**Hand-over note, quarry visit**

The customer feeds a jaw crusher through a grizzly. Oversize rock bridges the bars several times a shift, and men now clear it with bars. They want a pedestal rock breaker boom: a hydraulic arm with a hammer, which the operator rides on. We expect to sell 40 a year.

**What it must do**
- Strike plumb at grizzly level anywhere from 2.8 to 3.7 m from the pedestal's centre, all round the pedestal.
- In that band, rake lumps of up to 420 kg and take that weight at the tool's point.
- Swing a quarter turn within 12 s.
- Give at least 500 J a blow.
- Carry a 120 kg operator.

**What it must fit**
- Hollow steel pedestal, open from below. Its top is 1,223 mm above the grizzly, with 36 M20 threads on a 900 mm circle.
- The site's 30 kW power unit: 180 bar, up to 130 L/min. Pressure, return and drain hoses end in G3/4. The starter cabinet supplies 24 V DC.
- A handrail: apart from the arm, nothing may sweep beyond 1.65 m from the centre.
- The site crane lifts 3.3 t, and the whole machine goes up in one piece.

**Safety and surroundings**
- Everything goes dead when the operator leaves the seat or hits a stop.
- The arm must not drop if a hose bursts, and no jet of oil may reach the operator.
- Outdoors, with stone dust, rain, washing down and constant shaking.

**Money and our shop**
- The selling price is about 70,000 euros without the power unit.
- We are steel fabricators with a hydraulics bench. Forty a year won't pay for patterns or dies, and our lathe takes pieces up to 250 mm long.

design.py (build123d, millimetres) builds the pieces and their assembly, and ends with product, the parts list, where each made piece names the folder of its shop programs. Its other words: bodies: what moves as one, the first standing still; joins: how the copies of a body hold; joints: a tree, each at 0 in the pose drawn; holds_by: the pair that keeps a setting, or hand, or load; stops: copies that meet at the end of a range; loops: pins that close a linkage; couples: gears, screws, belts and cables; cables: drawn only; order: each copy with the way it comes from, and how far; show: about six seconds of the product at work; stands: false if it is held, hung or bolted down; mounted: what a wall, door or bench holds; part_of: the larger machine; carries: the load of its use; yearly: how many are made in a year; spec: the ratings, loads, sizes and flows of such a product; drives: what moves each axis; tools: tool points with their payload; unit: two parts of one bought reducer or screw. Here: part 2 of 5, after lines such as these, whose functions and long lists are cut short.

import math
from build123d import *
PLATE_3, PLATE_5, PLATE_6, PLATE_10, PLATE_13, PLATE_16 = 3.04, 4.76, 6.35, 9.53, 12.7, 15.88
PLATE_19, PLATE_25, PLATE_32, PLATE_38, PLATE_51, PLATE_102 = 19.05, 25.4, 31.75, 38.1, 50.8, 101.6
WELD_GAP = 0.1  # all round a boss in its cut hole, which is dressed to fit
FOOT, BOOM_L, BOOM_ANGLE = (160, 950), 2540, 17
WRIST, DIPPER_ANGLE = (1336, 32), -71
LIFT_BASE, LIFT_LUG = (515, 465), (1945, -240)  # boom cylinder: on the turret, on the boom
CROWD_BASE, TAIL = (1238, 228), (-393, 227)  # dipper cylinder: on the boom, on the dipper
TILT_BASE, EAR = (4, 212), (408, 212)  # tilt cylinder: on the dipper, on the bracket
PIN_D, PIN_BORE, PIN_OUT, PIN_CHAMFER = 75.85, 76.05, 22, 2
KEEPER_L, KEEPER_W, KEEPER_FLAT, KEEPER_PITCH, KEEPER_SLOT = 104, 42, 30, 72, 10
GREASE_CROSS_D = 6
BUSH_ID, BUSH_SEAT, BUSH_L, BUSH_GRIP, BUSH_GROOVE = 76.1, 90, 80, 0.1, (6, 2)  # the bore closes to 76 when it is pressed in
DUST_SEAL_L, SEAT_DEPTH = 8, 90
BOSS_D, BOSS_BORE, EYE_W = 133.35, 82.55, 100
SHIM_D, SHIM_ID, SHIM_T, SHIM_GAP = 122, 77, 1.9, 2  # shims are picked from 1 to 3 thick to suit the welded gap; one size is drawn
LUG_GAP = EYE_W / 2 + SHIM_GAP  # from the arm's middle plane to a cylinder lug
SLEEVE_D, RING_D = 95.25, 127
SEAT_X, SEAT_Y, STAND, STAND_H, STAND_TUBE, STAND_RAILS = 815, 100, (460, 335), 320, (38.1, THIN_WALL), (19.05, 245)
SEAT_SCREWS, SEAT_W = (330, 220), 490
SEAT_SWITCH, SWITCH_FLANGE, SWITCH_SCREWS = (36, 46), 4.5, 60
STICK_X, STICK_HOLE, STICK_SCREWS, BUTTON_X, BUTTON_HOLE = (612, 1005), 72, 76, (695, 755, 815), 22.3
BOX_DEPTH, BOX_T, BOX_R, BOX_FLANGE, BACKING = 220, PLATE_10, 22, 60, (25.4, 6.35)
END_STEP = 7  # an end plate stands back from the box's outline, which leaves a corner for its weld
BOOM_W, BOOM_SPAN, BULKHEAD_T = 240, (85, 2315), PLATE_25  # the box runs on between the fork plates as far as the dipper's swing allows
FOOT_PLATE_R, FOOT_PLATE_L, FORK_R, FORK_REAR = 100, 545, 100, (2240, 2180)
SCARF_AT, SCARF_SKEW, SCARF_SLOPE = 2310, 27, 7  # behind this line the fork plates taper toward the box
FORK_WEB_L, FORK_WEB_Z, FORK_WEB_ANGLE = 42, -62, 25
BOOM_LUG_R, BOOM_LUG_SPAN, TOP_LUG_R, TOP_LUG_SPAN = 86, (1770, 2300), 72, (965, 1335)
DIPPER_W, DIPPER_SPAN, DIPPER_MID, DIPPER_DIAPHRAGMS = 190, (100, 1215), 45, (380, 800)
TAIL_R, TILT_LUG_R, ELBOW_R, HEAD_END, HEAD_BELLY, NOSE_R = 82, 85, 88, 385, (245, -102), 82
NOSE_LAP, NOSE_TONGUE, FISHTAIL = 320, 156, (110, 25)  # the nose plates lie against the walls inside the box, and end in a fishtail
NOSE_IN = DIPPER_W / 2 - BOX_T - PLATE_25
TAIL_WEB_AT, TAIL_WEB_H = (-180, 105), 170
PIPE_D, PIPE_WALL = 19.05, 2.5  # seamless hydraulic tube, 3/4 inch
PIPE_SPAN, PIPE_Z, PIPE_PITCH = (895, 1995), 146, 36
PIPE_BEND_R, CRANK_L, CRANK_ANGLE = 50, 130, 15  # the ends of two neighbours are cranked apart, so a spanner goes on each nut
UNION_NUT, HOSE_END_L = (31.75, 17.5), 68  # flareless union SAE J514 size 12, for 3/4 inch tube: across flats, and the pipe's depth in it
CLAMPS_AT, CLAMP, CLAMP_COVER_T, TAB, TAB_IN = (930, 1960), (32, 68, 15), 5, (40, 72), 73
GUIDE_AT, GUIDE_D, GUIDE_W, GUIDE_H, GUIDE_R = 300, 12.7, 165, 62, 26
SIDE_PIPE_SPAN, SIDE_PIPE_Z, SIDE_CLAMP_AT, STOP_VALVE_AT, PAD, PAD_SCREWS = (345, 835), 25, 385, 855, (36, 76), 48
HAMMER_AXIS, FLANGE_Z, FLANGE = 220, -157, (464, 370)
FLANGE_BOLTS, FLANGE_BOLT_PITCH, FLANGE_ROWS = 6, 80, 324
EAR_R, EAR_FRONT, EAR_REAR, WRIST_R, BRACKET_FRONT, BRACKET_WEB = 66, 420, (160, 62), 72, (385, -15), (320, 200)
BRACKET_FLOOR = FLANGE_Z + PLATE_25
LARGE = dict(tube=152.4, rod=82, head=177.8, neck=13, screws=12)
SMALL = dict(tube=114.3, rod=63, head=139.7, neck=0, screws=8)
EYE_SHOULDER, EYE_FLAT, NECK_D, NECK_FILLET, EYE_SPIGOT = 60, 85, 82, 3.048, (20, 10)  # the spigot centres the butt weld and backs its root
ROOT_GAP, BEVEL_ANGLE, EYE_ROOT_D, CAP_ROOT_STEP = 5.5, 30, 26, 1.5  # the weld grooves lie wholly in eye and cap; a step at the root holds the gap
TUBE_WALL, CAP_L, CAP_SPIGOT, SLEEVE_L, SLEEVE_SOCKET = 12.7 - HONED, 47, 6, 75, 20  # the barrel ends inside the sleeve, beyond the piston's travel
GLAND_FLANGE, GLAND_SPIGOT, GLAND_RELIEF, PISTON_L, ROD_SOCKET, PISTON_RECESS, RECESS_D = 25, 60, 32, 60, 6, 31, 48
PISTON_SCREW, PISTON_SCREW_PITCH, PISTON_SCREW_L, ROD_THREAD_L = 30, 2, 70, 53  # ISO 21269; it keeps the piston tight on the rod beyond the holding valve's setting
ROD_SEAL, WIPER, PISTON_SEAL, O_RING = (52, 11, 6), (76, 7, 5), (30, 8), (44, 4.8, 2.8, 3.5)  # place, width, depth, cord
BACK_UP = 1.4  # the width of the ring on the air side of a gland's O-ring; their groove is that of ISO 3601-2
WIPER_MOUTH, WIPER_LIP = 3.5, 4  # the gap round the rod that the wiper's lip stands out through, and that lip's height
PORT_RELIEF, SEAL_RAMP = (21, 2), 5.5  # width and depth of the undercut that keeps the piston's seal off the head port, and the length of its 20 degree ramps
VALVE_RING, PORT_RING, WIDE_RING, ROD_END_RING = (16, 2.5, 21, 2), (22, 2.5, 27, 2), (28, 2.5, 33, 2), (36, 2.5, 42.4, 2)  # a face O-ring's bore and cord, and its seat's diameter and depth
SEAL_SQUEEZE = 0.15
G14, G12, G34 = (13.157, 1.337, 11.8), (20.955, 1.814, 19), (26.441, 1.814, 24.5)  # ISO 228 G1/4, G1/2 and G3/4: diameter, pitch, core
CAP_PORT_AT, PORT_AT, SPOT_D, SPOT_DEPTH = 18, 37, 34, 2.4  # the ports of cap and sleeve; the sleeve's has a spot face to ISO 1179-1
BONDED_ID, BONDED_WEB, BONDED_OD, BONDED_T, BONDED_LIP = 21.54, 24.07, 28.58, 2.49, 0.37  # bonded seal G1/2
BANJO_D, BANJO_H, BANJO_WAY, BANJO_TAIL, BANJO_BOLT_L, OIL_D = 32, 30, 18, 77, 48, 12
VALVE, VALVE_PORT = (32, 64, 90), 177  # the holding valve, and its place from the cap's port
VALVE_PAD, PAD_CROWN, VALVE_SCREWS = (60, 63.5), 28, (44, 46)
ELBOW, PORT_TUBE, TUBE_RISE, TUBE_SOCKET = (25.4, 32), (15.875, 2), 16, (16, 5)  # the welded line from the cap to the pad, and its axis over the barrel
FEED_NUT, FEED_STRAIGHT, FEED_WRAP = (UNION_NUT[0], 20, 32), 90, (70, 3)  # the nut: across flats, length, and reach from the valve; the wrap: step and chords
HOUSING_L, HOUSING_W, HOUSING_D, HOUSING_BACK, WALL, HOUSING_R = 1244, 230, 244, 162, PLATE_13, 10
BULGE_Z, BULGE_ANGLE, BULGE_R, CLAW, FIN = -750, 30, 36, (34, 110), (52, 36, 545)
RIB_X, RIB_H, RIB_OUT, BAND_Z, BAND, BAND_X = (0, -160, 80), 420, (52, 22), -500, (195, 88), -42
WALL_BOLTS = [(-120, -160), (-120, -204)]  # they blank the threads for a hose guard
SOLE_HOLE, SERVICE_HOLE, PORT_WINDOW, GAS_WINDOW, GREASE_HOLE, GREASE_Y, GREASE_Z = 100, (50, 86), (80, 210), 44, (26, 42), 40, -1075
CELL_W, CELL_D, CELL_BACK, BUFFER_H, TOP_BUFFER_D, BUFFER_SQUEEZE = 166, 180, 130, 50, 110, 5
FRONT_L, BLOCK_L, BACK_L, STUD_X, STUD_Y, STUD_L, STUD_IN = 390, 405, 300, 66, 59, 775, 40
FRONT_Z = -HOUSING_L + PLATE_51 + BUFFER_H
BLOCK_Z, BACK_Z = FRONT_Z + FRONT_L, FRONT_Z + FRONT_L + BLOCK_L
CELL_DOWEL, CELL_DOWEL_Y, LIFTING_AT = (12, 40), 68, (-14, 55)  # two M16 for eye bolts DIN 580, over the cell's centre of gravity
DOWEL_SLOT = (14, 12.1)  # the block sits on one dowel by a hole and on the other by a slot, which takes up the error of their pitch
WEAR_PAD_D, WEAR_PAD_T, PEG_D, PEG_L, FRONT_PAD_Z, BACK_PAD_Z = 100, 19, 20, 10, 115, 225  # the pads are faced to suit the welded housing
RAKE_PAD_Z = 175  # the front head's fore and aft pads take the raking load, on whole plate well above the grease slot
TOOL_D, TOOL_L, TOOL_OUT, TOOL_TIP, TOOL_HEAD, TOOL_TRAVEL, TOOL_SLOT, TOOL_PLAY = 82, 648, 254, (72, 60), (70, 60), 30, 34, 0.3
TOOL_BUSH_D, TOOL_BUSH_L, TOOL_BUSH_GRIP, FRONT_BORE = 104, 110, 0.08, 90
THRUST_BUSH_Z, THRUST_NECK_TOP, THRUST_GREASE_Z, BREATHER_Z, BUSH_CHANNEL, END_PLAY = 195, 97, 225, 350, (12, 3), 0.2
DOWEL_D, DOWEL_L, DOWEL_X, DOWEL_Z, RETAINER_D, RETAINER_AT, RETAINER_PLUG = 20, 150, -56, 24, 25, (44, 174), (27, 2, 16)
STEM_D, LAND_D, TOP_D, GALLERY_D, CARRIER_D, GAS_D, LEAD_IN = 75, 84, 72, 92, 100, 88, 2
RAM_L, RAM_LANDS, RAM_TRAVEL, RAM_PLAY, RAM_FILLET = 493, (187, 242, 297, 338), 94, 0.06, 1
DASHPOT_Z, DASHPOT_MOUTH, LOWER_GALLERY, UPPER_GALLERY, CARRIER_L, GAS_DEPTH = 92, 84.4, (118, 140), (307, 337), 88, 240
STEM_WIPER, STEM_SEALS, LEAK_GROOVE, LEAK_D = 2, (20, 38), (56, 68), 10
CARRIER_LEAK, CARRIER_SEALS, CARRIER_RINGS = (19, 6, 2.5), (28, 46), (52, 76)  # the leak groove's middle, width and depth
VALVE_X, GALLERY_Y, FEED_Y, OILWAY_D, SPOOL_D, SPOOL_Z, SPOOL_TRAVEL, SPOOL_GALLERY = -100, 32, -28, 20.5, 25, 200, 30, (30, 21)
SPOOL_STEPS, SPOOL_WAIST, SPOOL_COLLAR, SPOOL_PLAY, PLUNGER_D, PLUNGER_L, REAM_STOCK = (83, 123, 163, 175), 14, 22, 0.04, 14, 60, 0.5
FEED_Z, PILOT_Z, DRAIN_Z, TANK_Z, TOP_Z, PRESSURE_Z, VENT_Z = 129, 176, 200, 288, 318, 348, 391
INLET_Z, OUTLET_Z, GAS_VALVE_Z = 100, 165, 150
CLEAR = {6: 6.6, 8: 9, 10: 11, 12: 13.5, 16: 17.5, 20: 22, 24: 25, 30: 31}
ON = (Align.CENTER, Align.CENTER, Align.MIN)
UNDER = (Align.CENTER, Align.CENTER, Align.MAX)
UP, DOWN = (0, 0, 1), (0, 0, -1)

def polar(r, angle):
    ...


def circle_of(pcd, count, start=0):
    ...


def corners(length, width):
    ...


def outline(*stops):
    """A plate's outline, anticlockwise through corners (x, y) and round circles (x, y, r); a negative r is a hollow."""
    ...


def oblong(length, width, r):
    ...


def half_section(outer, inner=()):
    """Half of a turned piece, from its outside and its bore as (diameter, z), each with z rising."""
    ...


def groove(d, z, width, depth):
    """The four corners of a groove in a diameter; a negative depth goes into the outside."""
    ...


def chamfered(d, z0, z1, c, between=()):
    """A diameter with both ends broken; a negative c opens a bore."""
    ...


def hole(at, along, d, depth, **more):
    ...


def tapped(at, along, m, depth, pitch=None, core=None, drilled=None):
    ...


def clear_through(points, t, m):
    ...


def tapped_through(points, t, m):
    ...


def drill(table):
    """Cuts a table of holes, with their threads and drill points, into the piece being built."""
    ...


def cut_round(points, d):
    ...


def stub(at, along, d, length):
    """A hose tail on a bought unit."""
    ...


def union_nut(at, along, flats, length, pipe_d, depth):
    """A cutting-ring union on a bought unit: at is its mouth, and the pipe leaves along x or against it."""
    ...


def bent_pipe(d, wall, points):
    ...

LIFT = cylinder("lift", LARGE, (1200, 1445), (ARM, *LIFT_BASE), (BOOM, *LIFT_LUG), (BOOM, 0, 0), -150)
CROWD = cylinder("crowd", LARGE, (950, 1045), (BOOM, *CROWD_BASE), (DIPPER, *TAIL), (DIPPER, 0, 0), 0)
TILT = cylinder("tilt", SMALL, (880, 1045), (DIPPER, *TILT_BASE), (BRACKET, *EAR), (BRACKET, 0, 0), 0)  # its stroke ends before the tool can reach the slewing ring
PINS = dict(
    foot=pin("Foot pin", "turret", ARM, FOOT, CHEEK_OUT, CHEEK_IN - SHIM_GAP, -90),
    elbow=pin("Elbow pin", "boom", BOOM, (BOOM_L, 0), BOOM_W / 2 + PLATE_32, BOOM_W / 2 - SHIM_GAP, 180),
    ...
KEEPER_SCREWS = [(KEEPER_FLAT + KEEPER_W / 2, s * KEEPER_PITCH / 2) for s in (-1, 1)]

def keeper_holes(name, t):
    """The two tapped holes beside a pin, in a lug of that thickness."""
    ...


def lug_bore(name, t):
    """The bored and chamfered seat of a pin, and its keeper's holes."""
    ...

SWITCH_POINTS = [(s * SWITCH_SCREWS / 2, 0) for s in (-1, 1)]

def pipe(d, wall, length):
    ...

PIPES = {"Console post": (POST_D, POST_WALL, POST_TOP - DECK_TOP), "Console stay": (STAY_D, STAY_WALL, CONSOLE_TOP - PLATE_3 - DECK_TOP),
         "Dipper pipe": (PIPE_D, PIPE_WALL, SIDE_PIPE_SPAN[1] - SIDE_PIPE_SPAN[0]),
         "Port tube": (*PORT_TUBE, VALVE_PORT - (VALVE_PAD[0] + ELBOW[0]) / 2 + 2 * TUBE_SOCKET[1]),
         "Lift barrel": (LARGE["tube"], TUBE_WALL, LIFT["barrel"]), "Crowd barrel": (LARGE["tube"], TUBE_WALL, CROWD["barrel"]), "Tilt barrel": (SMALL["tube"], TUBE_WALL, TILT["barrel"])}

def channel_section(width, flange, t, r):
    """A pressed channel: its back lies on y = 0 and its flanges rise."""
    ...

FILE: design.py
def make_seat_cushion():
    with BuildPart() as cushion:
        with Locations((0, -35, 40)):
            Box(SEAT_W, 500, 140, align=ON)
        fillet(cushion.edges(), 45)
        for s in (-1, 1):
            extrude(Plane.XZ.offset(-170) * Pos(s * (SEAT_W / 2 - 52), 155) * oblong(96, 100, 44), amount=400, dir=(0, -1, 0))  # bolsters
        extrude(oblong(STAND[0] - 40, STAND[1] + 20, 30), amount=50, dir=UP)  # pan
        drill([tapped((x, y, 0), UP, 10, 20) for x, y in corners(*SEAT_SCREWS)])
        Cylinder(SEAT_SWITCH[0] / 2 + 1, SEAT_SWITCH[1] - PLATE_6, align=ON, mode=Mode.SUBTRACT)
    return cushion.part


def make_seat_back():
    rows = [(0, 430, 70, 0), (35, 490, 125, 0), (130, 500, 150, -8), (300, 490, 140, 8), (500, 465, 115, 40), (610, 440, 100, 58), (645, 380, 55, 62)]  # height, width, depth, lean
    with BuildPart() as back:
        loft([Pos(0, lean, z) * oblong(w, d, d * 0.45) for z, w, d, lean in rows], ruled=True)
        for s in (-1, 1):
            stub((s * (SEAT_W / 2 - 75), -110, 60), (0, 1, 0), 44, 130)  # recliner arms
            stub((s * (SEAT_W / 2 - 30), 0, 50), (s, 0, 0), 84, 42)  # hinge covers
    return back.part


def make_headrest():
    with BuildPart() as rest:
        with Locations((0, 0, 8)):
            Box(260, 115, 185, align=ON)
        fillet(rest.edges(), 48)
        for x in (-60, 60):
            stub((x, 0, 0), UP, 12, 20)
    return rest.part


STICK_PIVOT, STICK_PORTS = 88, circle_of(42, 4)


def make_joystick_body():
    folds = [(104, 12), (108, 22), (92, 30), (96, 40), (78, 48), (80, 58), (62, 66), (62, 76), (46, 84), (42, STICK_PIVOT + 6)]
    with BuildPart() as body:
        extrude(oblong(STICK_SCREWS + 20, STICK_SCREWS + 20, 12), amount=12, dir=UP)
        revolve(half_section(folds), Axis.Z)  # boot
        Cylinder(STICK_HOLE / 2 - 1, 115, align=UNDER)
        for x, y in STICK_PORTS:
            stub((x, y, -115), DOWN, 17, 28)
        with Locations((0, 0, STICK_PIVOT)):
            Sphere(15.1, mode=Mode.SUBTRACT)
        drill([tapped((x, y, 0), UP, 6, 11) for x, y in corners(STICK_SCREWS, STICK_SCREWS)])
    return body.part


def make_joystick_lever():
    with BuildPart() as lever:
        Sphere(15)
        revolve(half_section([(14, 0), (14, 26), (34, 32), (36, 70), (48, 112), (46, 134), (30, 145)]), Axis.Z)
        stub((0, 0, 145), UP, 14, 3)  # thumb button
    return lever.part


def button(head_d, head_h):
    with BuildPart() as push:
        Cylinder(14.75, 8, align=ON)
        with Locations((0, 0, 8)):
            Cylinder(head_d / 2, head_h, align=ON)
        fillet(push.edges().group_by(Axis.Z)[-1], 0.4 * head_h)
        Cylinder(11, 47, align=UNDER)
    return push.part


def make_stop_button():
    return button(40, 26)


def make_push_button():
    return button(23, 12)


def make_button_nut():
    with BuildPart() as nut:
        revolve(half_section([(29, 0), (29, 6)], [(22, 0), (22, 6)]), Axis.Z)
    return nut.part


def make_seat_switch():
    """Its flange lies under the seat plate, and its plunger under the cushion's foam."""
    with BuildPart() as switch:
        Cylinder(SEAT_SWITCH[0] / 2, SEAT_SWITCH[1], align=ON)
        extrude(oblong(SWITCH_SCREWS + 18, SEAT_SWITCH[0] + 10, 12), amount=SWITCH_FLANGE, dir=DOWN)
        stub((0, 0, 0), DOWN, 20, 20)  # plug
        drill([hole((x, y, 0), DOWN, CLEAR[6], SWITCH_FLANGE + 1) for x, y in SWITCH_POINTS])
    return switch.part


# ======== Boom and dipper

BOOM_BOX_L, DIPPER_BOX_L = BOOM_SPAN[1] - BOOM_SPAN[0], DIPPER_SPAN[1] - DIPPER_SPAN[0]
SIDE_H, BOX_TOP = BOX_DEPTH - 2 * BOX_FLANGE, BOX_DEPTH / 2
BOSS_HOLE, END_R = BOSS_D + 2 * WELD_GAP, BOX_R + BOX_T - END_STEP
DIPPER_BACKING_L = DIPPER_BOX_L - NOSE_LAP  # from there on the nose plates back the long seams


def channel(width, length):
    with BuildPart() as pressed:
        extrude(Plane.YZ * channel_section(width, BOX_FLANGE, BOX_T, BOX_R), amount=length, dir=(1, 0, 0))
    return pressed.part


def box_side(length):
    with BuildPart() as side:
        Box(length, SIDE_H, BOX_T, align=(Align.MIN, Align.CENTER, Align.MIN))
    return side.part


def backing_bar(length):
    with BuildPart() as bar:
        Box(*BACKING, length, align=ON)
    return bar.part


def diaphragm(width):
    w = width - 2 * BOX_T
    with BuildPart() as plate:
        extrude(oblong(BOX_DEPTH - 2 * BOX_T - 2 * WELD_GAP, w - 2 * WELD_GAP, BOX_R + 4), amount=BOX_T, dir=UP)
        with Locations(*corners(SIDE_H, w)):
            Box(BACKING[0] + 3, 2 * BACKING[1] + 3, BOX_T, align=ON, mode=Mode.SUBTRACT)  # the backing bars pass, and the bays vent
    return plate.part


def vent(t):
    return [hole((0, 0, t), DOWN, 10, t + 2)]


def end_plate(width, r, t=BOX_T):
    with BuildPart() as plate:
        extrude(oblong(BOX_DEPTH - 2 * END_STEP, width, r), amount=t, dir=UP)
        drill(vent(t))
    return plate.part


def make_boom_channel():
    return channel(BOOM_W, BOOM_BOX_L)


def make_boom_side():
    return box_side(BOOM_BOX_L)


def make_boom_backing():
    return backing_bar(BOOM_BOX_L)


def make_boom_diaphragm():
    return diaphragm(BOOM_W)


def make_boom_end():
    return end_plate(BOOM_W - 2 * END_STEP, END_R)


def make_boom_bulkhead():
    """It ties the two fork plates together, and turns their twist into shear all round the box."""
    return end_plate(BOOM_W, BOX_R + BOX_T, BULKHEAD_T)


def make_foot_plate():
    with BuildPart() as plate:
        extrude(outline((0, 0, FOOT_PLATE_R), (FOOT_PLATE_L - 150, -50, 40), (FOOT_PLATE_L - 30, 10, 30), (FOOT_PLATE_L - 110, 45, 40)), amount=PLATE_25, dir=UP)
        cut_round([(0, 0)], BOSS_HOLE)
    return plate.part


def scarf(side):
    """The tapered face of the near (-1) or the far fork plate; its normal points outward."""
    across, rise = polar(1, 90 + SCARF_SLOPE)
    return Plane((SCARF_AT, 0, PLATE_32 * (side > 0)), z_dir=(*polar(across, -SCARF_SKEW), side * rise))


def fork_plate(side):
    with BuildPart() as plate:
        extrude(outline((FORK_REAR[1], -FORK_R + 8), (BOOM_L, 0, FORK_R), (FORK_REAR[0], FORK_R - 8)), amount=PLATE_32, dir=UP)
        split(bisect_by=scarf(side), keep=Keep.BOTTOM)
        lug_bore("elbow", PLATE_32)
    return plate.part


def make_fork_plate():
    return fork_plate(-1)


def make_far_fork_plate():
    return fork_plate(1)


def make_fork_web():
    with BuildPart() as web:
        Box(FORK_WEB_L, BOOM_W, PLATE_13, align=(Align.MIN, Align.CENTER, Align.MIN))
    return web.part


def make_boom_lug():
    a, b = BOOM_LUG_SPAN
    with BuildPart() as lug:
        extrude(outline((a, -BOX_TOP), (a + 10, -BOX_TOP - 28), (a + 25, -BOX_TOP - 100, -55), (*LIFT_LUG, BOOM_LUG_R), (b, -BOX_TOP - 35), (b, -BOX_TOP)), amount=PLATE_32, dir=UP)
        lug_bore("lift_rod", PLATE_32)
    return lug.part


def make_top_lug():
    a, b = TOP_LUG_SPAN
    with BuildPart() as lug:
        extrude(outline((a, BOX_TOP), (b, BOX_TOP), (*CROWD_BASE, TOP_LUG_R), (a, BOX_TOP + 16)), amount=PLATE_32, dir=UP)
        lug_bore("crowd_base", PLATE_32)
    return lug.part


def boss_profile(length, both=True):
    """Thick tube with a bush's seat at its upper end, or at both."""
    upper = [(BOSS_BORE, length - SEAT_DEPTH), (BUSH_SEAT, length - SEAT_DEPTH), (BUSH_SEAT, length - 1), (BUSH_SEAT + 2, length)]
    lower = [(d, length - z) for d, z in upper[::-1]] if both else [(BOSS_BORE, 0)]
    return chamfered(BOSS_D, 0, length, 1.5), lower + upper


FOOT_BOSS_PROFILE = boss_profile(PINS["foot"]["boss"], both=False)  # in two halves, to suit the lathe's bed
ELBOW_BOSS_PROFILE = boss_profile(2 * PINS["elbow"]["boss"])
WRIST_BOSS_PROFILE = boss_profile(2 * PINS["wrist"]["boss"])
HEAD_RING_L = DIPPER_W / 2 - LUG_GAP
HEAD_RING_PROFILE = ([(RING_D - 2, 0), (RING_D, 1), (RING_D, HEAD_RING_L), (SLEEVE_D, HEAD_RING_L), (SLEEVE_D, HEAD_RING_L + PLATE_19 - 1), (SLEEVE_D - 2, HEAD_RING_L + PLATE_19)],
                     chamfered(PIN_BORE, 0, HEAD_RING_L + PLATE_19, -1))
HEAD_PLATE_HOLES = keeper_holes("crowd_rod", PLATE_19) + keeper_holes("tilt_base", PLATE_19)


def make_foot_boss():
    with BuildPart() as boss:
        revolve(half_section(*FOOT_BOSS_PROFILE), Axis.Z)
    return boss.part


def make_elbow_boss():
    with BuildPart() as boss:
        revolve(half_section(*ELBOW_BOSS_PROFILE), Axis.Z)
    return boss.part


def make_wrist_boss():
    with BuildPart() as boss:
        revolve(half_section(*WRIST_BOSS_PROFILE), Axis.Z)
    return boss.part


def make_head_ring():
    with BuildPart() as ring:
        revolve(half_section(*HEAD_RING_PROFILE), Axis.Z)
    return ring.part


def make_dipper_channel():
    return channel(DIPPER_W, DIPPER_BOX_L)


def make_dipper_side():
    return box_side(DIPPER_BOX_L)


def make_dipper_backing():
    return backing_bar(DIPPER_BACKING_L)


def make_dipper_diaphragm():
    return diaphragm(DIPPER_W)


def make_dipper_end():
    return end_plate(DIPPER_W - 2 * END_STEP, END_R)


def make_nose_web():
    return end_plate(2 * NOSE_IN, 2)


def make_head_plate():
    back, front = DIPPER_MID - BOX_TOP, DIPPER_MID + BOX_TOP
    with BuildPart() as plate:
        extrude(outline((*TAIL, TAIL_R), (0, 0, ELBOW_R), (HEAD_BELLY[0], HEAD_BELLY[1] + 40, 40), (HEAD_END - 12, back + 22, 12), (HEAD_END - 80, DIPPER_MID - 15, -45),
                        (HEAD_END - 12, front - 40, 12), (190, front + 70, -70), (*TILT_BASE, TILT_LUG_R)), amount=PLATE_19, dir=UP)
        cut_round([(0, 0)], BOSS_HOLE)
        cut_round([TAIL, TILT_BASE], SLEEVE_D + 2 * WELD_GAP)
        drill(HEAD_PLATE_HOLES)
    return plate.part


def make_tail_web():
    with BuildPart() as web:
        Box(TAIL_WEB_H, DIPPER_W, PLATE_13, align=(Align.MIN, Align.CENTER, Align.MIN))
    return web.part


def make_nose_plate():
    """Its shoulders butt on the ends of the two channels."""
    end, (depth, r) = DIPPER_SPAN[1], FISHTAIL
    edge = [(end - NOSE_LAP, (SIDE_H - BACKING[0]) / 2), (end - NOSE_LAP, NOSE_TONGUE / 2), (end, NOSE_TONGUE / 2), (end, BOX_TOP - END_STEP), (end + 2 * BOX_T, BOX_TOP - END_STEP)]
    lower, upper = [[(u, DIPPER_MID + s * v) for u, v in edge] for s in (-1, 1)]
    with BuildPart() as plate:
        extrude(outline(*lower, (*WRIST, NOSE_R), *upper[::-1], (end - NOSE_LAP + depth - r, DIPPER_MID, -r)), amount=PLATE_25, dir=UP)
        cut_round([WRIST], BOSS_HOLE)
    return plate.part


TAB_HOLES = tapped_through([(0, PIPE_Z - BOX_TOP)], PLATE_13, 8)
PAD_POINTS = [(0, s * PAD_SCREWS / 2) for s in (-1, 1)]
PAD_HOLES = tapped_through(PAD_POINTS, PLATE_19, 8)


def make_clamp_tab():
    w, h = TAB
    with BuildPart() as tab:
        extrude(outline((-w / 2, 0), (w / 2, 0), (w / 2 - 10, h - 10, 10), (10 - w / 2, h - 10, 10)), amount=PLATE_13, dir=UP)
        drill(TAB_HOLES)
    return tab.part


def make_clamp_pad():
    with BuildPart() as pad:
        extrude(oblong(*PAD, 6), amount=PLATE_19, dir=UP)
        drill(PAD_HOLES)
    return pad.part


def clamp_half(pipes, screws):
    """Half of a DIN 3015 pipe clamp; the pipes lie along x at its split."""
    with BuildPart() as half:
        extrude(oblong(CLAMP[0], CLAMP[1], 4), amount=CLAMP[2] - 0.5, dir=UP)
        with Locations(*[(0, y, CLAMP[2]) for y in pipes]):
            Cylinder(PIPE_D / 2, CLAMP[0], rotation=(0, 90, 0), mode=Mode.SUBTRACT)
        cut_round(screws, CLEAR[8])
    return half.part


def make_twin_clamp():
    return clamp_half((-PIPE_PITCH / 2, PIPE_PITCH / 2), [(0, 0)])


def make_pipe_clamp():
    return clamp_half((0,), PAD_POINTS)


def clamp_cover(screws):
    """The steel cover plate of a DIN 3015 clamp spreads the bolts' force over the whole of the plastic half."""
    with BuildPart() as cover:
        extrude(oblong(CLAMP[0], CLAMP[1], 4), amount=CLAMP_COVER_T, dir=UP)
        cut_round(screws, CLEAR[8])
    return cover.part


def make_twin_cover():
    return clamp_cover([(0, 0)])


def make_clamp_cover():
    return clamp_cover(PAD_POINTS)


def make_hose_end():
    with BuildPart() as end:
        with BuildSketch():
            RegularPolygon(UNION_NUT[0] / 2, 6, major_radius=False)
        extrude(amount=UNION_NUT[1], both=True)
        revolve(half_section([(22, UNION_NUT[1]), (22, 26), (30, 28), (30, HOSE_END_L - 2), (27, HOSE_END_L)]), Axis.Z)  # ferrule
        Cylinder(PIPE_D / 2, UNION_NUT[1], align=UNDER, mode=Mode.SUBTRACT)
        Cylinder(7, HOSE_END_L, align=ON, mode=Mode.SUBTRACT)
    return end.part


def make_stop_valve():
    gap = STOP_VALVE_AT - SIDE_PIPE_SPAN[1]
    with BuildPart() as valve:
        extrude(oblong(70, 68, 8), amount=40, dir=UP)
        stub((30, 0, CLAMP[2]), (1, 0, 0), 28, 70)
        stub((0, 0, 40), UP, 16, 12)
        with Locations((18, 0, 50)):
            Box(70, 14, 5, align=ON)  # lever
        with Locations(Plane((-gap, 0, CLAMP[2]), z_dir=(-1, 0, 0))):
            Cylinder(PIPE_D / 2, 20, align=ON, mode=Mode.SUBTRACT)
            Cylinder(7, gap + 100, align=UNDER, mode=Mode.SUBTRACT)
        drill(clear_through(PAD_POINTS, 40, 8))
    return valve.part


def make_hose_guide():
    w = GUIDE_W / 2
    with BuildPart() as guide:
        with BuildLine() as path:
            FilletPolyline((-w, 0), (-w, GUIDE_H), (w, GUIDE_H), (w, 0), radius=GUIDE_R)
        with BuildSketch(Plane((-w, 0, 0), z_dir=(0, 1, 0))):
            Circle(GUIDE_D / 2)
        sweep(path=path.line)
    return guide.part


# ======== Pins, bushes and keepers

def pin_length(kind):
    return next(2 * p["grip"] for p in PINS.values() if p["kind"] == kind) + PIN_OUT


def pin_holes(kind):
    """For each bush a greaseway from one end, and a cross hole under its groove."""
    p, length = next(p for p in PINS.values() if p["kind"] == kind), pin_length(kind)
    bushes = sorted({p["grip"] + s * (p["boss"] - SEAT_DEPTH + BUSH_L / 2) for s in (-1, 1)})
    return ([tapped((0, 0, end), along, G14[0], 10, *G14[1:], drilled=abs(end - z) + 4) for z, end, along in zip(bushes[::-1], (length, 0), (DOWN, UP))]
            + [hole((PIN_D / 2, 0, z), (-1, 0, 0), GREASE_CROSS_D, PIN_D / 2) for z in bushes])


def pivot_pin(kind):
    length = pin_length(kind)
    with BuildPart() as shaft:
        revolve(half_section(chamfered(PIN_D, 0, length, PIN_CHAMFER)), Axis.Z)
        with Locations((KEEPER_FLAT, 0, length - PIN_OUT)):
            Box(PIN_D, PIN_D, KEEPER_SLOT, align=(Align.MIN, Align.CENTER, Align.MIN), mode=Mode.SUBTRACT)
        drill(pin_holes(kind))
    return shaft.part


def make_foot_pin():
    return pivot_pin("Foot pin")


def make_elbow_pin():
    return pivot_pin("Elbow pin")


def make_wrist_pin():
    return pivot_pin("Wrist pin")


def make_lug_pin():
    return pivot_pin("Lug pin")


def make_head_pin():
    return pivot_pin("Head pin")


def make_ear_pin():
    return pivot_pin("Ear pin")


KEEPER_HOLES = clear_through([(0, y) for _, y in KEEPER_SCREWS], PLATE_10, 12)
BUSH_PROFILE = chamfered(BUSH_SEAT + BUSH_GRIP, 0, BUSH_L, 1), chamfered(BUSH_ID, 0, BUSH_L, -1, groove(BUSH_ID, (BUSH_L - BUSH_GROOVE[0]) / 2, *BUSH_GROOVE))


def make_keeper():
    with BuildPart() as keeper:
        extrude(oblong(KEEPER_W - 0.4, KEEPER_L, 8), amount=PLATE_10, dir=UP)
        drill(KEEPER_HOLES)
    return keeper.part


def make_shim():
    with BuildPart() as shim:
        Cylinder(SHIM_D / 2, SHIM_T, align=ON)
        cut_round([(0, 0)], SHIM_ID)
    return shim.part


def make_bush():
    with BuildPart() as bush:
        revolve(half_section(*BUSH_PROFILE), Axis.Z)
    return bush.part


def plain_ring(outer, inner, width):
    return turned(([(outer, 0), (outer, width)], [(inner, 0), (inner, width)]))


def lip_seal(seat, face, width):
    """A ring that lies in its seat; its lip is drawn free, into the face that it runs on."""
    lip = [(face, 0), (face + SEAL_SQUEEZE * (face - seat), 0.2 * width), (face + SEAL_SQUEEZE * (face - seat), 0.8 * width), (face, width)]
    back = [(seat, 0), (seat, width)]
    return turned((lip, back) if face > seat else (back, lip))


def make_grease_nipple():
    with BuildPart() as nipple:
        with BuildSketch():
            RegularPolygon(7, 6, major_radius=False)
        extrude(amount=4)
        revolve(half_section([(G14[0], -6.5), (G14[0], 0), (6, 0), (6, 4), (4.9, 5.4), (4.9, 6.8), (6.5, 7.8), (6.5, 8.9), (3.2, 11)]), Axis.Z)
    return nipple.part


# ======== Cylinders

def bore(size):
    return size["tube"] - 2 * TUBE_WALL


def head_screws(size):
    return circle_of(bore(size) + 25, size["screws"], 180 / size["screws"])


def groove_width(root, d):
    """Of a weld groove between two diameters, at its mouth."""
    return ROOT_GAP + (d - root) / 2 * math.tan(math.radians(BEVEL_ANGLE))


def cap_groove(size):
    """The bevel and the root of the barrel's seam."""
    d, root, top = size["tube"], bore(size) + 2 * CAP_ROOT_STEP, size["neck"] + CAP_L
    return [(d, top - groove_width(root, d)), (root, top - ROOT_GAP), (root, top)]


def cap_profile(size):
    neck, top, spigot = size["neck"], size["neck"] + CAP_L, bore(size) - 0.4
    return [*[(NECK_D, 0), (NECK_D, neck)] * (neck > 0), (size["tube"] - 2, neck), (size["tube"], neck + 1), *cap_groove(size), (spigot, top), (spigot, top + CAP_SPIGOT - 1), (spigot - 2, top + CAP_SPIGOT)], []


def port(d, z, drilled):
    """A G1/2 port in a diameter, from its spot face."""
    return tapped((d / 2 - SPOT_DEPTH, 0, z), (-1, 0, 0), G12[0], 17, *G12[1:], drilled=drilled - SPOT_DEPTH)


def spigot_hole(z, along):
    return hole((0, 0, z), along, EYE_SPIGOT[0], EYE_SPIGOT[1] + 1)


def cap_holes(size):
    seat, off_axis = size["tube"] / 2 - SPOT_DEPTH, 24
    return [hole((seat, 0, size["neck"] + CAP_PORT_AT), (-1, 0, 0), OIL_D, seat - off_axis + 2), hole((off_axis, 0, size["neck"] + CAP_L + CAP_SPIGOT), DOWN, 14, CAP_SPIGOT + CAP_L - CAP_PORT_AT), spigot_hole(0, UP)]


def port_relief(size):
    d, (width, depth) = bore(size), PORT_RELIEF
    return [(d, PORT_AT - width / 2 - SEAL_RAMP), (d + 2 * depth, PORT_AT - width / 2), (d + 2 * depth, PORT_AT + width / 2), (d, PORT_AT + width / 2 + SEAL_RAMP)]


def sleeve_profile(size):
    d, socket = bore(size), size["tube"] + 2 * WELD_GAP
    return (chamfered(size["head"], 0, SLEEVE_L, 1),
            [(socket + 2, 0), (socket, 1), (socket, SLEEVE_SOCKET), (d, SLEEVE_SOCKET), *port_relief(size), (d, SLEEVE_L - SEAL_RAMP), (d + 2 * PORT_RELIEF[1], SLEEVE_L)])


def sleeve_holes(size):
    return [port(size["head"], PORT_AT, (size["head"] - bore(size)) / 2 + 3)] + [tapped((x, y, SLEEVE_L), DOWN, 12, 24) for x, y in head_screws(size)]


def gland_profile(size):
    d, rod, top = bore(size) - 0.08, size["rod"] + 0.15, GLAND_SPIGOT + GLAND_FLANGE
    relief = min(d - 6, rod + 22)
    outer = [(relief - 2, 0), (relief, 1), (relief, GLAND_RELIEF), (d - 2, GLAND_RELIEF), (d, GLAND_RELIEF + 2), *groove(d, O_RING[0], O_RING[1] + BACK_UP, -O_RING[2]), (d, GLAND_SPIGOT),
             (size["head"], GLAND_SPIGOT), (size["head"], top - 2), (size["head"] - 4, top)]
    mouth = [(rod + 2 * WIPER_MOUTH, z) for z in (WIPER[0] + WIPER[1], top)]
    return outer, [(rod + 2, 0), (rod, 1), *groove(rod, *ROD_SEAL), *groove(rod, *WIPER)[:3], *mouth]


def gland_holes(size):
    return [hole((x, y, GLAND_SPIGOT + GLAND_FLANGE), DOWN, CLEAR[12], GLAND_FLANGE + 1) for x, y in head_screws(size)]


def piston_profile(size):
    d, socket, floor, clear = bore(size) - 0.6, size["rod"] + 0.06, PISTON_L - ROD_SOCKET, CLEAR[PISTON_SCREW]
    return (chamfered(d, 0, PISTON_L, 1.5, groove(d, (PISTON_L - PISTON_SEAL[0]) / 2, PISTON_SEAL[0], -PISTON_SEAL[1])),
            [(RECESS_D + 2, 0), (RECESS_D, 1), (RECESS_D, PISTON_RECESS), (clear, PISTON_RECESS), (clear, floor), (socket, floor), (socket, PISTON_L - 1), (socket + 2, PISTON_L)])


def rod_holes(c):
    return [tapped((0, 0, 0), UP, PISTON_SCREW, ROD_THREAD_L, PISTON_SCREW_PITCH), spigot_hole(c["rod"], DOWN)]


def turned(profile, holes=()):
    with BuildPart() as piece:
        revolve(half_section(*profile), Axis.Z)
        if holes:
            drill(holes)
    return piece.part


def ported(profile, holes, spot_d=SPOT_D):
    """A turned piece whose first hole is a port with a spot face."""
    with BuildPart() as piece:
        revolve(half_section(*profile), Axis.Z)
        with Locations(Plane(holes[0]["at"], z_dir=(1, 0, 0))):
            Cylinder(spot_d / 2, 2 * SPOT_DEPTH, align=ON, mode=Mode.SUBTRACT)
        drill(holes)
    return piece.part


def make_large_cap():
    return ported(cap_profile(LARGE), cap_holes(LARGE), ELBOW_SEAT)


def make_small_cap():
    return ported(cap_profile(SMALL), cap_holes(SMALL), ELBOW_SEAT)


def cap_weld(size):
    """The weld metal in the barrel's seam, dressed flush."""
    seam = cap_groove(size)
    return turned(([(size["tube"], seam[-1][1])], seam))


def eye_weld(d):
    """The weld metal between an eye and the rod or cap of that diameter, which ends at z = 0; it is dressed flush."""
    with BuildPart() as weld:
        revolve(half_section([(d, 0), (NECK_D, groove_width(EYE_ROOT_D, NECK_D))], [(EYE_ROOT_D, 0), (EYE_ROOT_D, ROOT_GAP)]), Axis.Z)
        fillet(weld.edges().filter_by(GeomType.CIRCLE).filter_by_position(Axis.Z, ROOT_GAP - 1, ROOT_GAP + 1), NECK_FILLET)
    return weld.part


def make_large_sleeve():
    return ported(sleeve_profile(LARGE), sleeve_holes(LARGE))


def make_small_sleeve():
    return ported(sleeve_profile(SMALL), sleeve_holes(SMALL))


def make_large_gland():
    return turned(gland_profile(LARGE), gland_holes(LARGE))


def make_small_gland():
    return turned(gland_profile(SMALL), gland_holes(SMALL))


def piston(size):
    """The O-ring under the rod's ground end has a wall on both sides, as the pressure comes from either."""
    inner, _, outer, depth = ROD_END_RING
    with BuildPart() as piece:
        revolve(half_section(*piston_profile(size)), Axis.Z)
        with BuildSketch(Plane.XY.offset(PISTON_L - ROD_SOCKET)):
            Circle(outer / 2)
            Circle(inner / 2, mode=Mode.SUBTRACT)
        extrude(amount=-depth, mode=Mode.SUBTRACT)
    return piece.part


def make_large_piston():
    return piston(LARGE)


def make_small_piston():
    return piston(SMALL)


def make_lift_barrel():
    return pipe(*PIPES["Lift barrel"])


def make_crowd_barrel():
    return pipe(*PIPES["Crowd barrel"])


def make_tilt_barrel():
    return pipe(*PIPES["Tilt barrel"])


def feed_radius(size):
    return size["head"] / 2 + PORT_RISE + BANJO_WAY


PORT_RISE = BONDED_T - SPOT_DEPTH  # of a banjo's underside, over the diameter that it sits on

CRANK = polar(CRANK_L, CRANK_ANGLE)
BOOM_PIPE_PATH = [(PIPE_SPAN[0] - CRANK[0], CRANK[1], 0), *[(u, 0, 0) for u in PIPE_SPAN], (PIPE_SPAN[1] + CRANK[0], CRANK[1], 0)]


def feed_path(c):
    """From the holding valve down to the height of the head's banjo, and round the barrel to its side."""
    high, low, (step, chords) = c["size"]["tube"] / 2 + PAD_CROWN + VALVE[0] / 2, feed_radius(c["size"]), FEED_WRAP
    count = chords if c["port_turn"] else 1
    return [(high, 0, 0), (high, 0, FEED_STRAIGHT), *[(*polar(low, c["port_turn"] * k / count), FEED_STRAIGHT + k * step) for k in range(1, count + 1)],
            (*polar(low, c["port_turn"]), c["pipe_end"] - c["pipe_z"])]


def make_boom_pipe():
    return bent_pipe(PIPE_D, PIPE_WALL, BOOM_PIPE_PATH)


def make_lift_pipe():
    return bent_pipe(PIPE_D, PIPE_WALL, feed_path(LIFT))


def make_crowd_pipe():
    return bent_pipe(PIPE_D, PIPE_WALL, feed_path(CROWD))


def make_tilt_pipe():
    return bent_pipe(PIPE_D, PIPE_WALL, feed_path(TILT))


def make_dipper_pipe():
    return pipe(*PIPES["Dipper pipe"])


def piston_rod(c):
    with BuildPart() as rod:
        Cylinder(c["size"]["rod"] / 2, c["rod"], align=ON)
        drill(rod_holes(c))
    return rod.part


def make_lift_rod():
    return piston_rod(LIFT)


def make_crowd_rod():
    return piston_rod(CROWD)


def make_tilt_rod():
    return piston_rod(TILT)


def eye_outline(end):
    return outline((0, 0, BOSS_D / 2), (end, -NECK_D / 2 - 2), (end, NECK_D / 2 + 2))


def make_eye():
    """x runs along the cylinder: a round neck is bevelled for the butt weld to the rod or the cap."""
    spigot, tip, r = EYE_SPIGOT[0] - 0.1, EYE_FLAT + EYE_SPIGOT[1], NECK_D / 2
    root = (EYE_FLAT - ROOT_GAP, EYE_ROOT_D / 2)
    with BuildPart() as eye:
        extrude(eye_outline(tip + 2), amount=EYE_W, dir=UP)
        split(bisect_by=Plane.YZ.offset(EYE_SHOULDER), keep=Keep.BOTTOM)
        with BuildSketch(Plane.XY.offset(EYE_W / 2)) as neck:
            with BuildLine():
                toe = RadiusArc((EYE_SHOULDER, r + NECK_FILLET), (EYE_SHOULDER + NECK_FILLET, r), -NECK_FILLET)
                Polyline(toe @ 1, (EYE_FLAT - groove_width(EYE_ROOT_D, NECK_D), r), root, (EYE_FLAT, root[1]), (EYE_FLAT, spigot / 2),
                         (tip - 1, spigot / 2), (tip, spigot / 2 - 1), (tip, 0), (EYE_SHOULDER, 0), toe @ 0)
            make_face()
            fillet(neck.vertices().sort_by_distance((*root, 0))[0], NECK_FILLET)
        revolve(axis=Axis((0, 0, EYE_W / 2), (1, 0, 0)))
        revolve(half_section(chamfered(BUSH_SEAT, 0, EYE_W, -1)), Axis.Z, mode=Mode.SUBTRACT)
    return eye.part


VALVE_SCREW_POINTS = corners(*VALVE_SCREWS)
VALVE_PAD_HOLES = [tapped((x, y, 0), DOWN, 8, 16) for x, y in VALVE_SCREW_POINTS]
VALVE_PAD_WAYS = [*[hole((-VALVE_PAD[0] / 2, 0, TUBE_RISE - PAD_CROWN), (1, 0, 0), *size) for size in (TUBE_SOCKET, (OIL_D, VALVE_PAD[0] / 2 + 3))], hole((0, 0, 0), DOWN, OIL_D + 1, PAD_CROWN - TUBE_RISE + 3)]
ELBOW_SEAT, ELBOW_PROFILE = ELBOW[0] + 2 * WELD_GAP, (chamfered(ELBOW[0], 0, ELBOW[1], 1), [])
ELBOW_HOLES = [hole((0, 0, 0), UP, OIL_D + 1, SPOT_DEPTH + TUBE_RISE + 3), *[hole((ELBOW[0] / 2, 0, SPOT_DEPTH + TUBE_RISE), (-1, 0, 0), *size) for size in (TUBE_SOCKET, (OIL_D, ELBOW[0] / 2))]]


def make_port_elbow():
    return turned(ELBOW_PROFILE, ELBOW_HOLES)


def make_port_tube():
    return pipe(*PIPES["Port tube"])


def valve_pad(size):
    """A saddle on the barrel, which lies along x; the valve stands on z = 0, its only seat, which is ground and tapped after welding."""
    with BuildPart() as pad:
        Box(*VALVE_PAD, PLATE_38, align=UNDER)
        with Locations((0, 0, -PAD_CROWN - size["tube"] / 2)):
            Cylinder(size["tube"] / 2, VALVE_PAD[0], rotation=(0, 90, 0), mode=Mode.SUBTRACT)
        drill(VALVE_PAD_HOLES + VALVE_PAD_WAYS)
    return pad.part


def make_large_valve_pad():
    return valve_pad(LARGE)


def make_small_valve_pad():
    return valve_pad(SMALL)


def o_ring(d, cord):
    with BuildPart() as ring:
        Torus((d + cord) / 2, cord / 2)
    return ring.part


def make_holding_valve():
    """It is flanged to its pad, with an O-ring round the cap side's port; x runs along the barrel."""
    h, w, length = VALVE
    outlet = (length / 2 + FEED_NUT[2], 0, h / 2)
    with BuildPart() as valve:
        Box(length, w, h, align=ON)
        fillet(valve.edges().filter_by(Axis.Y), 3)
        stub((0, -w / 2 - 26, h / 2), (0, 1, 0), 28, w + 52)  # hose banjos
        stub((length / 2, 0, h / 2), (1, 0, 0), 24, FEED_NUT[2] - FEED_NUT[1])
        union_nut(outlet, (1, 0, 0), *FEED_NUT[:2], PIPE_D, UNION_NUT[1])
        Cylinder(VALVE_RING[2] / 2, VALVE_RING[3], align=ON, mode=Mode.SUBTRACT)
        drill(clear_through(VALVE_SCREW_POINTS, h, 8) + [hole(outlet, (-1, 0, 0), OIL_D, FEED_NUT[2] + 10), hole((0, 0, 0), UP, OIL_D, h / 2)])
    return valve.part


def make_head_banjo():
    with BuildPart() as fitting:
        Cylinder(BANJO_D / 2, BANJO_H, align=ON)
        stub((0, 0, BANJO_WAY), (-1, 0, 0), 20, BANJO_TAIL - FEED_NUT[1])
        union_nut((-BANJO_TAIL, 0, BANJO_WAY), (-1, 0, 0), *FEED_NUT[:2], PIPE_D, UNION_NUT[1])
        drill([hole((-BANJO_TAIL, 0, BANJO_WAY), (1, 0, 0), OIL_D, BANJO_TAIL)])
        revolve(half_section([(BONDED_ID, 0), *groove(BONDED_ID, BANJO_WAY - 8, 16, 2.5), (BONDED_ID, BANJO_H)]), Axis.Z, mode=Mode.SUBTRACT)  # the chamber round its bolt
    return fitting.part


def make_banjo_bolt():
    cross = BANJO_WAY - BANJO_H - BONDED_T
    with BuildPart() as bolt:
        with BuildSketch():
            RegularPolygon(15, 6, major_radius=False)
        extrude(amount=10)
        Cylinder(G12[0] / 2, BANJO_BOLT_L, align=UNDER)
        drill([hole((0, 0, -BANJO_BOLT_L), UP, OIL_D, BANJO_BOLT_L + cross + 6), hole((-G12[0], 0, cross), (1, 0, 0), 10, 2 * G12[0])])
    return bolt.part


def make_port_seal_lip():
    """Drawn free: the banjo bolt presses it flat to its steel ring."""
    r, w, t = BONDED_ID / 2, BONDED_WEB / 2 - 0.01, BONDED_T
    with BuildPart() as lip:
        with BuildSketch(Plane.XZ):
            Polygon((r, 0.3 * t), (r + (w - r) / 4, -BONDED_LIP), ((r + w) / 2, -BONDED_LIP), (w, 0), (w, t), ((r + w) / 2, t + BONDED_LIP), (r + (w - r) / 4, t + BONDED_LIP), (r, 0.7 * t), align=None)
        revolve(axis=Axis.Z)
    return lip.part


def make_hammer_banjo():
    d, length = 38, 72
    with BuildPart() as fitting:
        Cylinder(G34[0] / 2, 13, align=UNDER)
        Cylinder(d / 2, length, align=ON)
        with BuildSketch(Plane.XY.offset(length)):
            RegularPolygon(d / 2 - 4, 6, major_radius=False)
        extrude(amount=8)
        Cylinder(G34[2] / 3, 2 * 13, mode=Mode.SUBTRACT)
    return fitting.part


# ======== Hammer bracket

FLANGE_POINTS = [((k - (FLANGE_BOLTS - 1) / 2) * FLANGE_BOLT_PITCH, s * FLANGE_ROWS / 2) for s in (-1, 1) for k in range(FLANGE_BOLTS)]
BRACKET_BASE_HOLES = tapped_through(FLANGE_POINTS, PLATE_25, 20)


def make_bracket_base():
    with BuildPart() as base:
        extrude(oblong(*FLANGE, 10), amount=PLATE_25, dir=UP)
        drill(BRACKET_BASE_HOLES)
    return base.part


def make_bracket_cheek():
    x, z = BRACKET_FRONT
    with BuildPart() as cheek:
        extrude(outline((0, BRACKET_FLOOR), (x, BRACKET_FLOOR), (x - 15, z - 15, 15), (0, 0, WRIST_R)), amount=PLATE_32, dir=UP)
        lug_bore("wrist", PLATE_32)
    return cheek.part


def make_bracket_ear():
    with BuildPart() as ear:
        extrude(outline((EAR_REAR[0], BRACKET_FLOOR), (EAR_FRONT, BRACKET_FLOOR), (*EAR, EAR_R), EAR_REAR), amount=PLATE_51, dir=UP)
        lug_bore("tilt_rod", PLATE_51)
    return ear.part


def make_bracket_web():
    with BuildPart() as web:
        Box(BRACKET_WEB[1], 2 * LUG_GAP, PLATE_19, align=(Align.MIN, Align.CENTER, Align.MIN))
    return web.part


# ======== Hammer housing

WALL_TOP, WALL_FOOT, INNER_W = -PLATE_32, -HOUSING_L + PLATE_51, HOUSING_W - 2 * WALL
BULGE_RUN = (HOUSING_BACK - HOUSING_D / 2) / math.tan(math.radians(BULGE_ANGLE))
BULGE_TANGENT = math.tan(math.radians(BULGE_ANGLE / 2))
HOUSING_FLANGE_HOLES = clear_through(FLANGE_POINTS, PLATE_32, 20)
SERVICE_POINTS = [(RETAINER_AT[0], FRONT_Z + RETAINER_AT[1]), (DOWEL_X - 10, FRONT_Z + DOWEL_Z - 8)]
NEAR_WALL_HOLES = tapped_through(WALL_BOLTS, WALL, 16)


def make_housing_flange():
    with BuildPart() as flange:
        extrude(oblong(FLANGE[0] - 10, FLANGE[1], 10), amount=PLATE_32, dir=UP)
        with Locations(((HOUSING_D / 2 - HOUSING_BACK) / 2, 0)):
            Box(HOUSING_D / 2 + HOUSING_BACK - 2 * WALL, INNER_W, PLATE_32, align=ON, mode=Mode.SUBTRACT)
        drill(HOUSING_FLANGE_HOLES)
    return flange.part


def housing_side(far):
    front, back = HOUSING_D / 2, -HOUSING_BACK
    with BuildPart() as side:
        extrude(outline((-front - CLAW[0], WALL_FOOT), (front, WALL_FOOT), (front, WALL_TOP), (back - FIN[0], WALL_TOP), (back - FIN[1], -FIN[2]), (back, -FIN[2] - 15), (back, BULGE_Z), (-front, BULGE_Z - BULGE_RUN), (-front, WALL_FOOT + CLAW[1] - PLATE_51)), amount=WALL, dir=UP)
        fillet(side.edges().filter_by(Axis.Y).group_by(Axis.X)[-1].sort_by(Axis.Z)[far], HOUSING_R)
        with BuildSketch():
            with Locations(*SERVICE_POINTS):
                SlotOverall(SERVICE_HOLE[1], SERVICE_HOLE[0], rotation=90)
            if far:
                with Locations((VALVE_X, BACK_Z + (INLET_Z + OUTLET_Z) / 2)):
                    SlotOverall(PORT_WINDOW[1] - 70, PORT_WINDOW[0] - 16, rotation=90)
                with Locations((0, BACK_Z + GAS_VALVE_Z)):
                    Circle(GAS_WINDOW / 2)  # to charge the gas
                with Locations((0, FRONT_Z + THRUST_GREASE_Z)):
                    Circle(GREASE_HOLE[0] / 2)  # to grease the thrust bush
        extrude(amount=WALL, mode=Mode.SUBTRACT)
        if not far:
            drill(NEAR_WALL_HOLES)
    return side.part


def make_near_wall():
    return housing_side(False)


def make_far_wall():
    return housing_side(True)


def make_front_wall():
    with BuildPart() as wall:
        with Locations((0, WALL_FOOT)):
            Box(INNER_W, WALL_TOP - WALL_FOOT, WALL, align=(Align.CENTER, Align.MIN, Align.MIN))
        with BuildSketch():
            with Locations((GREASE_Y, GREASE_Z)):
                SlotOverall(GREASE_HOLE[1], GREASE_HOLE[0], rotation=90)
        extrude(amount=WALL, mode=Mode.SUBTRACT)
    return wall.part


def make_back_wall():
    """Two bends step it in under the valve block; its section lies in x and y, its width along z."""
    r, big, back, low = BULGE_R, BULGE_R + WALL, -HOUSING_BACK, -HOUSING_D / 2
    upper, lower = (back + big, BULGE_Z + big * BULGE_TANGENT), (low - r, BULGE_Z - BULGE_RUN - r * BULGE_TANGENT)
    with BuildPart() as wall:
        extrude(outline((back, WALL_TOP), (*upper, big), (*lower, -r), (low, WALL_FOOT), (low + WALL, WALL_FOOT), (*lower, big), (*upper, -r), (back + WALL, WALL_TOP)), amount=INNER_W, dir=UP)
    return wall.part


def make_sole_plate():
    with BuildPart() as sole:
        extrude(Pos(-CLAW[0] / 2, 0) * oblong(HOUSING_D + CLAW[0], HOUSING_W, HOUSING_R), amount=PLATE_51, dir=UP)
        cut_round([(0, 0)], SOLE_HOLE)
    return sole.part


def make_housing_rib():
    with BuildPart() as rib:
        extrude(outline((0, 0), (0, -RIB_H), (RIB_OUT[1], -RIB_H), (RIB_OUT[0], 0)), amount=PLATE_25, dir=UP)
    return rib.part


def make_housing_band():
    with BuildPart() as band:
        extrude(oblong(*BAND, 10), amount=PLATE_25, dir=UP)
        extrude(oblong(BAND[0] - 60, BAND[1] - 52, 14), amount=PLATE_25, dir=UP, mode=Mode.SUBTRACT)
    return band.part


# ======== Power cell

# Pressed on the rock, the tool rises to the thrust bush and lifts the piston out of its dashpot. Supply oil always acts under the
# lower land, and raises the piston against the nitrogen. At the top that land uncovers the pilot hole, the spool rises, and oil
# on the larger upper shoulder drives the piston onto the tool. Its waist then drains the pilot hole, and the spool falls back.
# The gas room holds 1450 cm3 and is charged to 18 bar at 20 C. To reverse, the 1124 mm2 under the land then need 124 bar at 20 C and 144 bar at 80 C,
# with 10 bar in the return, 8 bar lost in the supply and 0.5 kN of seal drag. With 80 L/min it gives some 600 J about 740 times a minute, with 120 L/min some 750 J about 1080 times.
# When the rock gives way, the lower land runs into the tapered dashpot, which stops it within 23 of its 26 mm. A close land and a groove
# that is drained to tank lie ahead of the seals at both ends, so these see only the return line's pressure.

STUD_POINTS = corners(2 * STUD_X, 2 * STUD_Y)
CELL_DOWEL_DEPTH = CELL_DOWEL[1] / 2 + 2
TOOL_Z = -HOUSING_L - TOOL_OUT
TOOL_SLOT_Z = FRONT_Z + RETAINER_AT[1] - TOOL_Z - TOOL_SLOT / 2
RAM_Z, ANVIL_Z = BLOCK_Z + DASHPOT_Z - RAM_LANDS[0], TOOL_Z + TOOL_L + TOOL_TRAVEL  # the piston's face at rest, and where it strikes
FRONT_BORES = [(TOOL_BUSH_D, 0, TOOL_BUSH_L), (FRONT_BORE, TOOL_BUSH_L, THRUST_BUSH_Z), (TOOL_BUSH_D, THRUST_BUSH_Z, FRONT_L)]
STEM_RELIEF = (STEM_D + 2 * LEAD_IN, DASHPOT_Z - LEAD_IN, DASHPOT_Z)  # for the fillet under the piston's land
BLOCK_BORES = [(STEM_D, 0, STEM_RELIEF[1]), (LAND_D, LOWER_GALLERY[1], UPPER_GALLERY[0]), (CARRIER_D, UPPER_GALLERY[1], BLOCK_L)]
DASHPOT = [(LAND_D, DASHPOT_Z), (DASHPOT_MOUTH, LOWER_GALLERY[0])]
STEM_GROOVES = [(STEM_D + 2 * WIPER_MOUTH, 0, WIPER[1]), (STEM_D + 2 * WIPER[2], STEM_WIPER, STEM_WIPER + WIPER[1]),
                *[(STEM_D + 2 * ROD_SEAL[2], z, z + ROD_SEAL[1]) for z in STEM_SEALS], (STEM_D + 2 * ROD_SEAL[2], *LEAK_GROOVE)]
GALLERIES = [(GALLERY_D, *LOWER_GALLERY), (GALLERY_D, *UPPER_GALLERY)]
SPOOL_GALLERIES = [(SPOOL_GALLERY[0], z - SPOOL_GALLERY[1] / 2, z + SPOOL_GALLERY[1] / 2) for z in (PRESSURE_Z, TOP_Z, TANK_Z)]  # each port acts all round the spool
BACK_BORES = [(CARRIER_D, 0, UPPER_GALLERY[1] + CARRIER_L - BLOCK_L + END_PLAY), (GAS_D, 0, GAS_DEPTH)]
RING_SEATS = [(-GALLERY_Y, PORT_RING), (GALLERY_Y, PORT_RING), (0, WIDE_RING)]


def pad_seats(z, side_z, back):
    return [((CELL_D / 2, 0, z), (1, 0, 0)), ((-back, 0, z), (-1, 0, 0)), ((0, CELL_W / 2, side_z), (0, 1, 0)), ((0, -CELL_W / 2, side_z), (0, -1, 0))]


def peg_holes(seats):
    return [hole(at, [-v for v in out], PEG_D - REAM_STOCK, PEG_L + 2, ream=PEG_D) for at, out in seats]


def dowel_holes(z, along, ream):
    return [hole((0, s * CELL_DOWEL_Y, z), along, CELL_DOWEL[0] - 0.3, CELL_DOWEL_DEPTH, ream=ream) for s in (-1, 1)]


def plugged(m, at, along, depth):
    """A drilling whose mouth takes a flush plug with a pitch of 1.5."""
    return tapped(at, along, m, 13, 1.5, drilled=depth)


FRONT_PAD_SEATS, BACK_PAD_SEATS = pad_seats(RAKE_PAD_Z, FRONT_PAD_Z, CELL_D / 2), pad_seats(BACK_PAD_Z, BACK_PAD_Z, CELL_BACK)
RETAINER_HOLES = [tapped((RETAINER_AT[0], s * CELL_W / 2, RETAINER_AT[1]), (0, -s, 0), RETAINER_PLUG[0], RETAINER_PLUG[2] + 4, RETAINER_PLUG[1], drilled=CELL_W / 2 + 3) for s in (1, -1)]
TOOL_GREASER = tapped((CELL_D / 2, GREASE_Y, GREASE_Z - FRONT_Z), (-1, 0, 0), G14[0], 10, *G14[1:], drilled=66)
THRUST_GREASER = tapped((0, -CELL_W / 2, THRUST_GREASE_Z), (0, 1, 0), G14[0], 10, *G14[1:], drilled=(CELL_W - TOOL_BUSH_D) / 2 + 2)
BREATHER = tapped((CELL_D / 2, 0, BREATHER_Z), (-1, 0, 0), G12[0], 14, *G12[1:], drilled=(CELL_D - TOOL_BUSH_D) / 2 + 3)  # the air under the piston breathes here, through a filter
FRONT_HOLES = ([tapped((x, y, FRONT_L), DOWN, 24, STUD_IN + 5) for x, y in STUD_POINTS] + peg_holes(FRONT_PAD_SEATS) + RETAINER_HOLES + dowel_holes(FRONT_L, DOWN, CELL_DOWEL[0] - 0.03)
               + [hole((DOWEL_X, CELL_W / 2, DOWEL_Z), (0, -1, 0), DOWEL_D, CELL_W + 3), TOOL_GREASER, THRUST_GREASER, BREATHER])
LEAK_Z, OILWAY_L = (sum(LEAK_GROOVE) / 2, UPPER_GALLERY[1] + CARRIER_LEAK[0]), BLOCK_L / 2 + 2
SMALL_DRILLINGS = [plugged(16, (-CELL_BACK, 0, PILOT_Z), (1, 0, 0), CELL_BACK + VALVE_X),  # pilot
                   plugged(16, (-CELL_BACK, GALLERY_Y, DRAIN_Z), (1, 0, 0), CELL_BACK - 12),  # the piston's waist to tank
                   plugged(16, (VALVE_X, CELL_W / 2, VENT_Z), (0, -1, 0), CELL_W / 2),  # vent above the spool
                   *[plugged(16, (-CELL_BACK, GALLERY_Y, z), (1, 0, 0), CELL_BACK + VALVE_X) for z in LEAK_Z]]  # the leak grooves to tank
LARGE_DRILLINGS = [plugged(22, (VALVE_X, 0, 0), UP, OILWAY_L),  # pilot oil under the spool
                   *[plugged(22, (VALVE_X, y, 0), UP, OILWAY_L) for y in (-GALLERY_Y, GALLERY_Y)],  # supply and tank
                   plugged(22, (-CELL_BACK, FEED_Y, FEED_Z), (1, 0, 0), CELL_BACK - 22),  # supply to the lower gallery
                   plugged(22, (-CELL_BACK, 0, TOP_Z), (1, 0, 0), CELL_BACK - 40),  # spool to the upper gallery
                   plugged(22, (VALVE_X, CELL_W / 2, TANK_Z), (0, -1, 0), CELL_W / 2),  # spool to tank
                   plugged(22, (VALVE_X, -CELL_W / 2, PRESSURE_Z), (0, 1, 0), CELL_W / 2)]  # supply to the spool
BLOCK_HOLES = ([hole((x, y, z), along, CLEAR[24], BLOCK_L / 2 + 3) for x, y in STUD_POINTS for z, along in ((0, UP), (BLOCK_L, DOWN))] + LARGE_DRILLINGS + SMALL_DRILLINGS
               + [hole((VALVE_X, y, BLOCK_L), DOWN, OILWAY_D, OILWAY_L) for y in (-GALLERY_Y, GALLERY_Y)] + dowel_holes(0, UP, DOWEL_SLOT[1])[1:]
               + [hole((VALVE_X, 0, PILOT_Z), (1, 0, 0), 8, -VALVE_X - 38)] + [hole((VALVE_X, GALLERY_Y, z), (1, 0, 0), LEAK_D, -VALVE_X - 28) for z in LEAK_Z])
HAMMER_PORTS = [tapped((VALVE_X, -CELL_W / 2, z), (0, 1, 0), G34[0], 18, *G34[1:], drilled=CELL_W / 2 + y) for z, y in ((INLET_Z, 0), (OUTLET_Z, GALLERY_Y))]
GAS_PORT = plugged(16, (0, -CELL_W / 2, GAS_VALVE_Z), (0, 1, 0), (CELL_W - GAS_D) / 2 + 3)
